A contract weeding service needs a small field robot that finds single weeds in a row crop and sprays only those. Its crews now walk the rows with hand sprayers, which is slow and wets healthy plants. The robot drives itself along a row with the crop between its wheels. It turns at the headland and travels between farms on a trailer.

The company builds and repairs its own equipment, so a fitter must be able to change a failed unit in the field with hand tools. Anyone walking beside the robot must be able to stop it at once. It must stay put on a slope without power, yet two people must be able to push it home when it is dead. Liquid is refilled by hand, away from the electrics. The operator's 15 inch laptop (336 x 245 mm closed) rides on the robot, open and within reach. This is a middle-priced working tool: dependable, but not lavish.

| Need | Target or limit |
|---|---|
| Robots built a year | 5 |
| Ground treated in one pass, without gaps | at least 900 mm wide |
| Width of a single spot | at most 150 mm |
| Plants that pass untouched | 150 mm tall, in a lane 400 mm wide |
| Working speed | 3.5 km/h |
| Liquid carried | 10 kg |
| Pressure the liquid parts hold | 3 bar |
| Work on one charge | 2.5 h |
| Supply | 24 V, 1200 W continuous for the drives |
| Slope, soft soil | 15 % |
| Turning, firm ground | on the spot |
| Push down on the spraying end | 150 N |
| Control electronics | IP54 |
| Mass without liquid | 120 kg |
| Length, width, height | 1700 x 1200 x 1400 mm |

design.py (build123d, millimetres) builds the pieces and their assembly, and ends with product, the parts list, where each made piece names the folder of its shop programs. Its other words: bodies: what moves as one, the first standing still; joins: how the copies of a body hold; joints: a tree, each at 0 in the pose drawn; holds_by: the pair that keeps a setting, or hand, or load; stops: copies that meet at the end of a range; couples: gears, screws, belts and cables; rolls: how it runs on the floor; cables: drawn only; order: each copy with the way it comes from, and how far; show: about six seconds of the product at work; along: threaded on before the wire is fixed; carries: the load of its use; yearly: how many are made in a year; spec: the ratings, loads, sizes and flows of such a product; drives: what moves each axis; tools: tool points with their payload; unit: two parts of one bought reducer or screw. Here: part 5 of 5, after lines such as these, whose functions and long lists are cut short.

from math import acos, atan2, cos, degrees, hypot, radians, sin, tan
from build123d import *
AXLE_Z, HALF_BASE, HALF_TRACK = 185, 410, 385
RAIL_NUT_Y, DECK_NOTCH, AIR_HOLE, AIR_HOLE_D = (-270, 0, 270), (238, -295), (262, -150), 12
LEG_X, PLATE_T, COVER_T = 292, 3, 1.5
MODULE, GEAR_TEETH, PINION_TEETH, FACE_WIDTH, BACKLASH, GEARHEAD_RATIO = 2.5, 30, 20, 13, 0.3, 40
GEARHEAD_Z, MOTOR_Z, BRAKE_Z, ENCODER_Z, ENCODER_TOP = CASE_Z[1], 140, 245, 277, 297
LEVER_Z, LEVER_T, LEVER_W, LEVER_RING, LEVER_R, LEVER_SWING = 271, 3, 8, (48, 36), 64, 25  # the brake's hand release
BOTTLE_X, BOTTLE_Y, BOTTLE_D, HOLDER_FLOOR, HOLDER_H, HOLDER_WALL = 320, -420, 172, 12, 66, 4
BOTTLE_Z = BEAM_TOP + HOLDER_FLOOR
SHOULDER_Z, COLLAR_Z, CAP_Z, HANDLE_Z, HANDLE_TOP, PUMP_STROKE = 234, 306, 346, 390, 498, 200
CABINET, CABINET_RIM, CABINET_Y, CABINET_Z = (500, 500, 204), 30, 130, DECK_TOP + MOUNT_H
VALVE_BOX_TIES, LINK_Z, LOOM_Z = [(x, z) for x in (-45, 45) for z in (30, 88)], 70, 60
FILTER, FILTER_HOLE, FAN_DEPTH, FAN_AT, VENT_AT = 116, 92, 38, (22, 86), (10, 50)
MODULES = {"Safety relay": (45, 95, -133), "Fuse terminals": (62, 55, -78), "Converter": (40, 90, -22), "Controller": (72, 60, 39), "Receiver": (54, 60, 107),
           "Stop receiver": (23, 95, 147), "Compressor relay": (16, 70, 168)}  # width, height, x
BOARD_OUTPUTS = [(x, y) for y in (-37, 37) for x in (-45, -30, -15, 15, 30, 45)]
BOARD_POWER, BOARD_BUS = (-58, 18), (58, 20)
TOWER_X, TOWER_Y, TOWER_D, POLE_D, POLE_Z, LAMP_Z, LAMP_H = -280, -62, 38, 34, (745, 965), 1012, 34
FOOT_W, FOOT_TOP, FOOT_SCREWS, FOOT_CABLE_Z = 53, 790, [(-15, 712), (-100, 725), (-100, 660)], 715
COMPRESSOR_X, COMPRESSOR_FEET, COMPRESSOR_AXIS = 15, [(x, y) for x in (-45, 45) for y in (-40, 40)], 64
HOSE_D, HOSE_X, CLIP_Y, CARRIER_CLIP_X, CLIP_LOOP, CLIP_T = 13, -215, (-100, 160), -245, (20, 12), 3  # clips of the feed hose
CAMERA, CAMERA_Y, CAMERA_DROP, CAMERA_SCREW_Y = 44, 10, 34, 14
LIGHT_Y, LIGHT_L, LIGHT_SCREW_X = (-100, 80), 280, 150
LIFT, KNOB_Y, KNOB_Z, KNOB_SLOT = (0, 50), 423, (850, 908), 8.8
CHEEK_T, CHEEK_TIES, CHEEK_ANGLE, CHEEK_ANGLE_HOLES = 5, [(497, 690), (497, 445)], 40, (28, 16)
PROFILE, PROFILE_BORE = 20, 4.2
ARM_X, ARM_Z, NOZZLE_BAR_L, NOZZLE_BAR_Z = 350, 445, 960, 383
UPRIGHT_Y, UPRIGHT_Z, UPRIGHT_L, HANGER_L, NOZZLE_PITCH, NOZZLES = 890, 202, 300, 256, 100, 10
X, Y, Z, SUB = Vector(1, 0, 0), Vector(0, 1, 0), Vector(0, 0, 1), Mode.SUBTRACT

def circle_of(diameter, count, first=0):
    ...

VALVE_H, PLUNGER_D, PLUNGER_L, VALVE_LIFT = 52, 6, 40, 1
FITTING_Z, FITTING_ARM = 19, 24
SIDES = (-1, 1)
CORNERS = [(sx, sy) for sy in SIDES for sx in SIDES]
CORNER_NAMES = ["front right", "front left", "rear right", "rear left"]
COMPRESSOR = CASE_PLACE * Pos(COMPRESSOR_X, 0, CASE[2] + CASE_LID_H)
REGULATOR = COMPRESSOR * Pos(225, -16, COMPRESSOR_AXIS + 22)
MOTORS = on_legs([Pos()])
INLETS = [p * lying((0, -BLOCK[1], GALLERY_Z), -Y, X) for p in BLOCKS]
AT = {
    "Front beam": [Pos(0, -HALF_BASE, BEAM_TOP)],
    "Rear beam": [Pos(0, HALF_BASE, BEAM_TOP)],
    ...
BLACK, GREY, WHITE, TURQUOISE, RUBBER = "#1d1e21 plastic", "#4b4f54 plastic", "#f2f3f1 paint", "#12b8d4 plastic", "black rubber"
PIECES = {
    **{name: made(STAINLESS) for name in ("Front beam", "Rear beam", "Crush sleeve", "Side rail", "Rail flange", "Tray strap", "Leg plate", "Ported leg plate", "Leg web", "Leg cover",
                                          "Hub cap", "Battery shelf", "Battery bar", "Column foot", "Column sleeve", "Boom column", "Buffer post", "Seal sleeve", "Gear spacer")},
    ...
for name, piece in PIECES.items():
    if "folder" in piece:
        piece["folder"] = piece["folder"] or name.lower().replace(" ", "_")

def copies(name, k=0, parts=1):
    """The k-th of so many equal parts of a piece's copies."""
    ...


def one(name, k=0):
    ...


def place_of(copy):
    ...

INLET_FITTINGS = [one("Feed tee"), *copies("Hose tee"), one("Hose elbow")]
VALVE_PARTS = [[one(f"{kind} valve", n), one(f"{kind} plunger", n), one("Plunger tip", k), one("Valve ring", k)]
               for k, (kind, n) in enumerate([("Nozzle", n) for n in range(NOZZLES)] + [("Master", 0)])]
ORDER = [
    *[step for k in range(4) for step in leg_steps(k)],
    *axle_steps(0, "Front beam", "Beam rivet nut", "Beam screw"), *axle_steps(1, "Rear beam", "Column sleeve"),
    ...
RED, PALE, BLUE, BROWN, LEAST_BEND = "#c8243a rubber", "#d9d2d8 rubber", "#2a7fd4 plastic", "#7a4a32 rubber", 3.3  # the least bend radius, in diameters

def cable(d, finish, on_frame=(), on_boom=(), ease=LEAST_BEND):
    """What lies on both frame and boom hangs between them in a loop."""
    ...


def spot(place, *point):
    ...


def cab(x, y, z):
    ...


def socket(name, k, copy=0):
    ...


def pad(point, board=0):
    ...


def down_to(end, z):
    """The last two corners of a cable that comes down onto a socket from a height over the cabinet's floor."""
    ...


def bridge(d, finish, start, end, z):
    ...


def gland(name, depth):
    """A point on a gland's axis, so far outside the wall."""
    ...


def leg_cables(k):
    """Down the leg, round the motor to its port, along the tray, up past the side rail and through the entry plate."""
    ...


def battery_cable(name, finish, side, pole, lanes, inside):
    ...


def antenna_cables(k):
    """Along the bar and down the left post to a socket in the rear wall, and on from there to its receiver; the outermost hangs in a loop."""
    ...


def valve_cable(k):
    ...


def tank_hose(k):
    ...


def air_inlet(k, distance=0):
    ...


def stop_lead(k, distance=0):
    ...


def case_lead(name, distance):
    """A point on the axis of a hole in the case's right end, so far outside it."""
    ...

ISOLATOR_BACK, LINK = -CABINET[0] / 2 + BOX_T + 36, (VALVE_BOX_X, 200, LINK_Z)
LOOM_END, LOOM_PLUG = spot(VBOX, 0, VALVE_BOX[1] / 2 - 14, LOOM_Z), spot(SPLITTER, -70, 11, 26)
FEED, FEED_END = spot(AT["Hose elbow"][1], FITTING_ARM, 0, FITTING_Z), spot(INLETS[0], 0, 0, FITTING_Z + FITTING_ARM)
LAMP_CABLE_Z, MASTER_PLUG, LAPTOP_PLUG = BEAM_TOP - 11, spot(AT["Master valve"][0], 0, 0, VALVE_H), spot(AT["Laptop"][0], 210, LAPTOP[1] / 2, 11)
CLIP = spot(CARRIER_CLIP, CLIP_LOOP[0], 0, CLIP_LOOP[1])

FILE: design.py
SWITCH_IN, DATA_PLUG = spot(COMPRESSOR, 140, 4, COMPRESSOR_AXIS + 65), spot(AT["Data socket"][0], 0, 0, 16)

BATTERY_CABLES = [
    battery_cable("right plus", RED, 0, -1, (-250, -245), [cab(-168, -214, 177), cab(-168, -214, 38), cab(ISOLATOR_BACK, -214, 38)]),
    battery_cable("right minus", RUBBER, 0, 1, (-262, -258), down_to(socket("Power block", 0), 150)),
    battery_cable("left plus", RED, 1, -1, (-200, -169), down_to(socket("Power block", 1), 177)),
    battery_cable("left minus", RUBBER, 1, 1, (-200, -169), down_to(socket("Power block", 2), 150)),
]
POWER_CABLES = [
    cable(8, RED, [cab(ISOLATOR_BACK, -194, 50), cab(-60, -194, 50), cab(-60, -194, 110), *down_to(socket("Contactor", 0), 110)]),
    bridge(8, RED, socket("Contactor", 1), socket("Power block", 3), 106),
    *[bridge(8, finish, socket("Power block", way + 3 * k), socket("Motor driver", pole, k), 84) for k in (0, 1) for finish, way, pole in ((RED, 4, 6), (RUBBER, 8, 4))],
    *[bridge(8, finish, socket("Power block", 9 + k), socket("Shunt regulator", k), 80) for k, finish in enumerate((RUBBER, RED))],
    bridge(4, RED, socket("Contactor", 0), socket("Fuse terminals", 0), 136), bridge(4, RUBBER, socket("Power block", 5), socket("Fuse terminals", 1), 128),
    *[bridge(4, RUBBER, socket("Fuse terminals", way), socket(*to), z) for way, to, z in (
        (2, ("Converter", 0), 124), (3, ("Safety relay", 7), 130), (4, ("Safety relay", 9), 136), (5, ("Safety relay", 11), 142), (8, ("Controller", 3), 126), (9, ("Receiver", 0), 134),
        (10, ("Stop receiver", 0), 140), (11, ("Compressor relay", 2), 146))],
    bridge(4, RUBBER, socket("Converter", 1), socket("Vision computer", 1), 142),
    cable(7, RUBBER, [spot(AT["Charge socket"][0], 0, 0, -24), spot(AT["Charge socket"][0], 0, 0, -50), cab(150, -30, 190), *down_to(socket("Fuse terminals", 7), 190)]),
]
CONTROL_CABLES = [
    *[bridge(4, GREY, socket("Controller", k), socket("Motor driver", 5, k), 112 + 6 * k) for k in (0, 1)],
    bridge(4, GREY, socket("Controller", 2), socket("Vision computer", 2), 96), bridge(4, GREY, socket("Controller", 7), socket("Receiver", 5), 104),
    bridge(4, GREY, socket("Controller", 4), pad(BOARD_BUS), 148), bridge(4, GREY, socket("Controller", 5), socket("Safety relay", 13), 156),
    *[bridge(4, RUBBER, socket("Safety relay", way), to, z) for way, to, z in (
        (0, pad(BOARD_POWER), 130), (1, socket("Contactor", 2), 164), (3, socket("Contactor", 3), 170), (2, socket("Motor driver", 7), 136), (5, socket("Motor driver", 7, 1), 158),
        (10, socket("Stop receiver", 1), 164))],
    bridge(4, RUBBER, pad(BOARD_OUTPUTS[3]), socket("Compressor relay", 1), 152),
    cable(4, RUBBER, [stop_lead(0), stop_lead(0, 24), *down_to(socket("Safety relay", 4), 172)]),
    cable(4, RUBBER, [stop_lead(1), stop_lead(1, 16), *down_to(socket("Safety relay", 8), 180)]),
    cable(4, RUBBER, [stop_lead(2), *down_to(socket("Safety relay", 14), 140)]),
    cable(4, RUBBER, [stop_lead(3), stop_lead(3, 18), case_lead("front stop", 20), gland("front stop", 50) - X * 80, gland("front stop", 50), gland("front stop", -40), cab(-70, -190, 188),
                      *down_to(socket("Safety relay", 6), 188)]),
    cable(4, RUBBER, [*down_to(socket("Safety relay", 12), 140)[::-1], cab(LINK[0] - 2.3, 215, 140), cab(LINK[0] - 2.3, 215, LINK_Z), cab(LINK[0] - 2.3, 278, LINK_Z),
                      *down_to(pad(BOARD_POWER, 1), LINK_Z)]),
    cable(4, GREY, [*down_to(pad(BOARD_BUS), LINK_Z)[::-1], cab(LINK[0] + 2.3, 100, LINK_Z), cab(LINK[0] + 2.3, 278, LINK_Z), *down_to(pad(BOARD_BUS, 1), LINK_Z)]),
]
LOAD_CABLES = [
    cable(5, GREY, [(TOWER_X, TOWER_Y, POLE_Z[1] + 10), (TOWER_X, TOWER_Y, FOOT_CABLE_Z), (-200, TOWER_Y, FOOT_CABLE_Z), cab(27, 100, FOOT_CABLE_Z - CABINET_Z),
                    *down_to(socket("Controller", 6), FOOT_CABLE_Z - CABINET_Z)]),
    cable(3, RUBBER, [spot(AT["Filter fan"][0], 0, 0, -FAN_DEPTH), spot(AT["Filter fan"][0], 0, 0, -56), cab(-88, 100, FAN_AT[1]), *down_to(socket("Fuse terminals", 6), FAN_AT[1])]),
    cable(5, RUBBER, [SWITCH_IN, SWITCH_IN + Y * 22, gland("compressor", 44), gland("compressor", -40), *down_to(socket("Compressor relay", 0), 132)]),
    cable(4, BROWN, [spot(COMPRESSOR, *point) for point in ((168, -28, COMPRESSOR_AXIS + 90), (160, -36, 216), (124, -42, 208), (108, -40, 52), (90, -20, 52))]),
    cable(4, RUBBER, [MASTER_PLUG, MASTER_PLUG + Z * 16, (-50, -170, MASTER_PLUG.Z + 16), case_lead("master valve", -30), gland("master valve", 50), gland("master valve", -22), cab(-150, -228, 134),
                      *down_to(pad(BOARD_OUTPUTS[2]), 134)]),
    cable(4, RUBBER, [(-60, LIGHT_Y[0] + 14, LAMP_CABLE_Z), (-60, LIGHT_Y[1] - 14, LAMP_CABLE_Z)]),
    cable(4, RUBBER, [(-60, LIGHT_Y[1] + 14, LAMP_CABLE_Z), (-60, CABINET_Y, LAMP_CABLE_Z), gland("lamps", CABINET_Z - LAMP_CABLE_Z), gland("lamps", -58), *down_to(pad(BOARD_OUTPUTS[8]), 58)]),
    cable(5, GREY, [spot(AT["Camera"][0], 0, CAMERA / 2 + 16, 10), spot(AT["Camera"][0], 0, 60, 10), gland("camera", 68), gland("camera", -100), *down_to(socket("Vision computer", 0), 100)]),
    cable(5, GREY, [LAPTOP_PLUG, LAPTOP_PLUG + Y * 35, (LAPTOP_PLUG.X, LAPTOP_PLUG.Y + 35, DATA_PLUG.Z), (LAPTOP_PLUG.X, DATA_PLUG.Y, DATA_PLUG.Z), DATA_PLUG], ease=5),
    cable(5, GREY, [spot(AT["Data socket"][0], 0, 0, -24), spot(AT["Data socket"][0], 0, 0, -50), *down_to(socket("Vision computer", 3), DATA_PLUG.Z - CABINET_Z)]),
]
BOOM_CABLES = [
    *[cable(2, RUBBER, [*down_to(pad(point, 1), LOOM_Z)[::-1], LOOM_END + Vector(u, -16, v), LOOM_END + Vector(u, 0, v)]) for point, (u, v) in zip(BOARD_OUTPUTS, circle_of(7, NOZZLES))],
    cable(10, RUBBER, [LOOM_END, LOOM_END + Y * 76, LOOM_END + Vector(-55, 84, -180)], [LOOM_PLUG + Vector(0, -70, 10), LOOM_PLUG + Vector(0, -70, 60), LOOM_PLUG + Z * 60, LOOM_PLUG]),
    *[valve_cable(k) for k in range(NOZZLES)],
]
HOSES = [
    tank_hose(0), tank_hose(1),
    cable(HOSE_D, RUBBER, [FEED, (HOSE_X, FEED.Y, FEED.Z), (HOSE_X, 250, FEED.Z), (HOSE_X, 330, 465), (HOSE_X, 520, 465), (HOSE_X, 535, 375)],
          [(-170, 705, 360), (-175, CLIP.Y, CLIP.Z), (-295, CLIP.Y, CLIP.Z), FEED_END + Vector(35, -85, 0), FEED_END - Y * 45, FEED_END], ease=5),
    *[cable(HOSE_D, RUBBER, on_boom=[spot(a, FITTING_ARM, 0, FITTING_Z), spot(b, -FITTING_ARM, 0, FITTING_Z)]) for a, b in zip(INLETS, INLETS[1:])],
    # The left tube hangs in a loop before its bottle, so that this lifts out of its holder.
    cable(6, BLUE, [spot(REGULATOR, 0, -30, 0), spot(REGULATOR, 0, -44, 0), (200, -394, 754), (178, -497, 733), (222, -463, 713), (222, -375, 736), (290, -315, 722), (425, -335, 715),
                    (435, -365, 820), (485, -445, 850), air_inlet(1, 58), air_inlet(1)], ease=10),
    cable(6, BLUE, [spot(REGULATOR, -8, 26, -20), spot(REGULATOR, -8, 26, -70), (*AIR_HOLE, 600), (*AIR_HOLE, 505), (235, -190, 485), (145, -340, 485), (102, -340, 614), (100, -340, 755),
                    (20, -355, 815), air_inlet(0, 140), air_inlet(0)], ease=12),
]
CABLES = [c for k in range(4) for c in leg_cables(k)] + BATTERY_CABLES + POWER_CABLES + CONTROL_CABLES + LOAD_CABLES + [c for k in range(5) for c in antenna_cables(k)] + BOOM_CABLES + HOSES


# ======== Bodies, joints and joins

WHEEL_PARTS = ("Wheel shaft", "Gear key", "Hub key", "Bevel gear", "Gear spacer", "Seal sleeve", "Inboard inner ring", "Outboard inner ring", "Hub", "Hub cap", "Hub cap screw", "Lock washer",
               "Shaft screw", "Wheel rim", "Tyre", "Inner tube", "Wheel bolt")
BOOM_PARTS = ("Cheek", "Cheek angle", "Cheek angle screw", "Cheek angle nut", "Cheek spacer", "Cheek screw", "Guide screw", "Clamp knob", "Carrier", "Carrier screw", "Clip screw",
              "Carrier slot nut", "Valve splitter", "Boom arm", "Arm washer", "Arm screw", "Nozzle bar", "Upright", "Hanger", "Angle bracket", "Upright screw", "Nozzle bar screw",
              "Upright slot nut", "Bar slot nut", "Nozzle block", "Block washer", "Block screw", "Nozzle valve", "Nozzle", "Lift handle")
PUMPS = ("right pump", "left pump")
# Joint, the body that carries it, cartridge, plunger and its tip
VALVES = [("master valve", "frame", *VALVE_PARTS[-1][:3])] + [(f"valve {k + 1}", "boom", *VALVE_PARTS[k][:3]) for k in range(NOZZLES)]
BEVEL_RATIO = GEAR_TEETH / PINION_TEETH


def pairs(name, mates, how):
    """A join of each copy of a piece to its mate; the copies are shared out evenly."""
    mates = copies(mates) if isinstance(mates, str) else mates
    return [[copy, mates[k * len(mates) // len(AT[name])], how] for k, copy in enumerate(copies(name))]


BEAMS, TANKS = ["Front beam-1", "Rear beam-1"], ["Right tank-1", "Left tank-1"]
LEG_PLATES, RIMS = [one(name, k) for k in range(4) for name in ("Leg plate", "Ported leg plate")], ["Cabinet rim-1"] * 3 + ["Valve box rim-1"]

product = {
    "name": "Spot-spraying field robot",
    "yearly": 5,
    "pieces": PIECES,
    "bodies": {
        "frame": BEAMS,
        **{f"{name} wheel": [c for p in WHEEL_PARTS for c in copies(p, k, 4)] for k, name in enumerate(CORNER_NAMES)},
        **{f"{name} pinion": [c for p in ("Gearhead output", "Output cone", "Bevel pinion", "Mesh shim", "Pinion key", "Pinion set screw") for c in copies(p, k, 4)] for k, name in enumerate(CORNER_NAMES)},
        **{f"{name} rotor": [one("Motor rotor", k)] for k, name in enumerate(CORNER_NAMES)},
        **{f"{name} release": [one("Brake lever", k)] for k, name in enumerate(CORNER_NAMES)},
        **{name: [one("Pump handle", k), one("Handle grip", k)] for k, name in enumerate(PUMPS)},
        "boom": [c for p in BOOM_PARTS for c in copies(p)] + INLET_FITTINGS + copies("Hose clip")[2:] + copies("Valve ring")[:-1],
        **{name: [plunger, tip] for name, _, _, plunger, tip in VALVES},
    },
    "joins": [
        # TIG welds; the boxes' corners and the shelves' gussets are welded too, within their own piece
        *pairs("Crush sleeve", BEAMS, "weld"), *pairs("Rail flange", "Side rail", "weld"), *pairs("Boom column", "Column foot", "weld"), *pairs("Buffer post", "Column foot", "weld"),
        *pairs("Cabinet rim", "Cabinet", "weld"), *pairs("Valve box rim", "Valve box", "weld"),
        # Rivet nuts bulge behind the wall as they are set
        *pairs("Beam rivet nut", "Front beam", "crimp"), *pairs("Rail rivet nut", "Side rail", "crimp"),
        # The sheet flows into an undercut of each clinch nut and standoff
        *pairs("Plate clinch nut", LEG_PLATES, "press"), *pairs("Web clinch nut", "Leg web", "press"), *pairs("Cover clinch nut", "Leg cover", "press"),
        *pairs("Tray clinch nut", "Cable tray", "press"), *pairs("Deck clinch nut", "Deck", "press"), *pairs("Shelf clinch nut", "Battery shelf", "press"),
        *pairs("Rim clinch nut", RIMS, "press"), *pairs("Gland plate nut", "Valve box", "press"), *pairs("Panel clinch nut", "Mounting plate", "press"),
        *pairs("Standoff", ["Mounting plate-1", "Valve box-1"], "press"),
        # Plugs and entry plates grip by ribs that are not drawn
        *pairs("Beam cap", BEAMS, "press"), *pairs("Entry plate", "Cabinet", "press"),
        # Inserts are pressed in hot, and the plastic flows into a knurl that is not drawn
        *pairs("Case insert", "Manifold case", "press"),
        *pairs("Leg grommet", "Ported leg plate", "snap"), *pairs("Wall bush", "Valve box", "snap"), *pairs("Deck grommet", "Deck", "snap"),
        *pairs("Filter fan", "Cabinet", "snap"), *pairs("Outlet filter", "Cabinet lid", "snap"), *[[one(name), "DIN rail-1", "snap"] for name in MODULES],
        *pairs("Battery lid", "Battery tub", "snap"), *pairs("Bottle holder", TANKS, "clamp"), *pairs("Battery pad", "Battery tub", "rests"),
        *pairs("Lid stop", RIMS, "glue"), *pairs("Cabinet gasket", "Cabinet rim", "glue"), *pairs("Valve box gasket", "Valve box rim", "glue"), *pairs("Boom buffer", "Buffer post", "glue"),
        *pairs("Inboard inner ring", "Wheel shaft", "press"), *pairs("Outboard inner ring", "Wheel shaft", "press"), *pairs("Shaft seal", "Seal cap", "press"),
        # Outer rings in K7 are transition fits, which the caps shut in
        *pairs("Inboard outer ring", "Bearing cap", "press"), *pairs("Outboard outer ring", "Gear case", "press"),
        # One half of each pad is stuck to the lid and one to the laptop, which peels off by hand
        *pairs("Laptop pad", "Cabinet lid", "glue"), *pairs("Laptop pad", "Laptop", "glue"),
        # These come fitted by their makers, with catches and screws that are not drawn
        *pairs("Tank band", TANKS, "press"), *pairs("Tank collar", TANKS, "press"), *pairs("Compressor handle", "Compressor", "press"),
        # The air presses each tube into its tyre, and the tyre's beads onto their seats.
        *pairs("Inner tube", "Tyre", "press"), *pairs("Wheel rim", "Tyre", "press"),
    ],
    "joints": [
        *[{"name": f"{name} wheel", "type": "hinge", "on": "frame", "moves": f"{name} wheel", "at": [sx * HALF_TRACK, sy * HALF_BASE, AXLE_Z], "axis": [1, 0, 0]}
          for name, (sx, sy) in zip(CORNER_NAMES, CORNERS)],
        *[{"name": f"{name} {part}", "type": "hinge", "on": "frame", "moves": f"{name} {part}", "at": [sx * LEG_X, sy * HALF_BASE, AXLE_Z + z], "axis": [0, 0, 1]}
          for name, (sx, sy) in zip(CORNER_NAMES, CORNERS) for part, z in (("pinion", GEARHEAD_Z), ("rotor", MOTOR_Z))],
        *[{"name": f"{name} release", "type": "hinge", "on": "frame", "moves": f"{name} release", "at": list(spot(MOTORS[k], 0, 0, LEVER_Z)), "axis": [0, 0, -1], "range": [0, LEVER_SWING],
           "holds_by": [one("Brake lever", k), one("Brake", k)]} for k, name in enumerate(CORNER_NAMES)],
        *[{"name": name, "type": "slide", "on": "frame", "moves": name, "at": [s * BOTTLE_X, BOTTLE_Y, BOTTLE_Z + CAP_Z], "axis": [0, 0, 1], "range": [0, PUMP_STROKE]} for s, name in zip(SIDES, PUMPS)],
        {"name": "boom lift", "type": "slide", "on": "frame", "moves": "boom", "at": [0, KNOB_Y, KNOB_Z[0]], "axis": [0, 0, 1], "range": list(LIFT), "holds_by": ["Clamp knob-1", "Boom column-1"]},
        *[{"name": name, "type": "slide", "on": body, "moves": name, "at": list(place_of(plunger).position), "axis": [0, 0, 1], "range": [0, VALVE_LIFT]} for name, body, _, plunger, _ in VALVES],
    ],
    "stops": [
        *[{"joint": f"{name} release", "at": at, "between": [one("Brake lever", k), one("Brake", k)]} for k, name in enumerate(CORNER_NAMES) for at in (0, LEVER_SWING)],
        *[{"joint": "boom lift", "at": at, "between": pair} for at, pair in zip(LIFT, ([one("Cheek spacer", len(CHEEK_TIES)), "Boom buffer-1"], ["Guide screw-1", "Boom column-1"]))],
        *[{"joint": name, "at": at, "between": [one("Pump handle", k), one("Pump barrel", k)]} for k, name in enumerate(PUMPS) for at in (0, PUMP_STROKE)],
        *[{"joint": name, "at": at, "between": [end, cartridge]} for name, _, cartridge, plunger, tip in VALVES for at, end in ((0, tip), (VALVE_LIFT, plunger))],
    ],
    "couples": [
        *[{"follows": f"{name} pinion", "drive": f"{name} wheel", "ratio": -sx * BEVEL_RATIO, "between": [one("Bevel pinion", k), one("Bevel gear", k)]}
          for k, (name, (sx, _)) in enumerate(zip(CORNER_NAMES, CORNERS))],
        *[{"follows": f"{name} rotor", "drive": f"{name} pinion", "ratio": GEARHEAD_RATIO, "between": [one("Motor rotor", k), one("Gearhead output", k)], "unit": True} for k, name in enumerate(CORNER_NAMES)],
    ],
    # 0.8 N m x 60 x 0.85 at the wheel; 3000 rpm / 60 is 300 degrees a second, 3.5 km/h.
    # Laden, a turn on the spot takes 48 N m a wheel times the tyres' friction: 38 N m at 0.8. Deep soil adds up to 10 N m for those seconds.
    "drives": [{"joint": f"{name} wheel", "by": [one("Motor stator", k), one("Motor rotor", k)], "rated": 40, "peak": 70, "speed": 300, "brake": True} for k, name in enumerate(CORNER_NAMES)],
    "rolls": {"along": [0, -1, 0], "wheels": [[f"{name} wheel", one("Tyre", k)] for k, name in enumerate(CORNER_NAMES)]},
    # The payload is the liquid, 5 litres in each bottle.
    "tools": [{"on": holder, "at": [s * BOTTLE_X, BOTTLE_Y, BOTTLE_Z + SHOULDER_Z / 2], "payload_kg": 5} for s, holder in zip(SIDES, copies("Bottle holder"))],
    "carries": [{"on": copies("Bottle holder"), "newtons": 100}],
    # Rails
    #   battery, 25.6 V 125 A: two 12.8 V batteries, fused at their poles -> BATTERY_CABLES, 16 mm2 -> series link of the power block, and isolator -> contactor
    #   drive, 25.6 V 84 A peak: contactor -> power block -> both motor drivers and the shunt regulator, all in 16 mm2, which the pole fuses guard, in POWER_CABLES
    #   control, 25.6 V 30 A: the contactor's live side -> fuse terminals, in 4 mm2 with an in-line fuse that is not drawn
    #     its ways: converter 5 A; controller, receiver, stop receiver and fan 2 A each; compressor 10 A slow; charge socket 20 A; safety relay 4 A, 4 A and 2 A
    #   switched, 25.6 V, three contacts of the safety relay, each rated 4 A inductive and behind its own fuse:
    #     cabinet's board, 2.6 A at a full pack; valve box's board, 1.9 A; contactor coil and the drivers' torque-off inputs, 0.5 A. Each board has its own 5 V regulator
    #   computer, 12 V 5 A: converter -> vision computer -> camera
    # Loads and inputs
    #   4 motors, 12 A rated, 21 A peak: a 30 A channel of their side's driver, by the 8 mm cable of leg_cables (3 x 2.5 mm2)
    #   4 encoders with Hall signals, 5 V: the same driver's encoder input, by a 5 mm cable of leg_cables
    #   4 brakes, 0.4 A: outputs 1, 2, 5 and 6 of the cabinet's board, by a 5 mm cable of leg_cables; they close when its contact opens, and the drives stop if the board falls silent
    #   master valve, compressor relay's coil, work lamps: outputs 3, 4 and 9 of the cabinet's board, by LOAD_CABLES and CONTROL_CABLES
    #   compressor, 2.5 A, 12 A at its start: its own fuse -> compressor relay -> pressure switch -> motor, by LOAD_CABLES
    #     The regulator is set above the switch and stays open, so the bottles' 1.7 l of head space is the receiver: one open nozzle takes a minute to use up the switch's band
    #   fan and tower: the fuse terminals and the controller's lamp outputs, by LOAD_CABLES; they stay on after a stop
    #   10 nozzle valves, 0.17 A: outputs 1 to 10 of the valve box's board, by BOOM_CABLES through the loom and the splitter; a suppressor diode at each output lets its coil drop out fast
    #   4 stop buttons (front, left, right, rear) and the operator's radio stop: in series in both channels of the safety relay, by CONTROL_CABLES
    #     It takes the drivers' torque off, opens the contactor, sets the brakes, shuts every valve and stops the compressor; it resets only if the contactor's mirror contact has closed
    #   camera and laptop: the vision computer, by LOAD_CABLES; 5 antennas: one to the stop receiver and four to the receiver, by antenna_cables
    #   controller: CAN to drivers and receiver, RS-485 to the boards, Ethernet to the computer, reset and state of the safety relay, by CONTROL_CABLES
    # Hoses are listed with the cables, and a lead with two cores is one cable
    "cables": CABLES,
    "order": ORDER,
    "show": [
        {"move": {"right pump": 180, "left pump": 0}, "seconds": 0.5}, {"move": {"right pump": 0, "left pump": 180}, "seconds": 0.5},
        {"move": {"left pump": 0, "boom lift": 40}, "seconds": 0.5}, {"move": {"boom lift": 0, "master valve": VALVE_LIFT}, "seconds": 0.5}, {"light": True, "seconds": 0.4},
        {"move": {"roll": 500}, "seconds": 1, "steady": True}, {"move": {"roll": 600, "valve 3": VALVE_LIFT, "valve 4": VALVE_LIFT}, "seconds": 0.2, "steady": True},
        {"move": {"roll": 700, "valve 3": 0, "valve 4": 0, "valve 8": VALVE_LIFT}, "seconds": 0.2, "steady": True}, {"move": {"roll": 1300, "valve 8": 0}, "seconds": 1.2, "steady": True},
        {"move": {"boom lift": 40, "master valve": 0}, "seconds": 1},
    ],
    # IP54 is that of cabinet and valve box. Batteries, gearmotors, compressor and camera have their own ratings; the battery boxes are vented splash covers, and the laptop has none.
    "spec": {"grams": 120000, "volts": 24, "watts": 1200, "ip": 54, "run_hours": 2.5,
             "loads": [{"on": "Nozzle bar-1", "newtons": 150, "way": [0, 0, -1], "at": [0, UPRIGHT_Y - PROFILE, NOZZLE_BAR_Z + PROFILE / 2]}, {"in": "Nozzle block-1", "bar": 3}],
             "flows": [{"of": "water", "bar": 2, "in": list(spot(INLETS[-1], 2 - FITTING_ARM, 0, FITTING_Z)), "out": list(spot(AT["Nozzle"][-1], 0, 0, 12)),
                        "open": {f"valve {NOZZLES}": VALVE_LIFT}, "shut": {f"valve {NOZZLES}": 0}, "bore": 2.5}]},
}
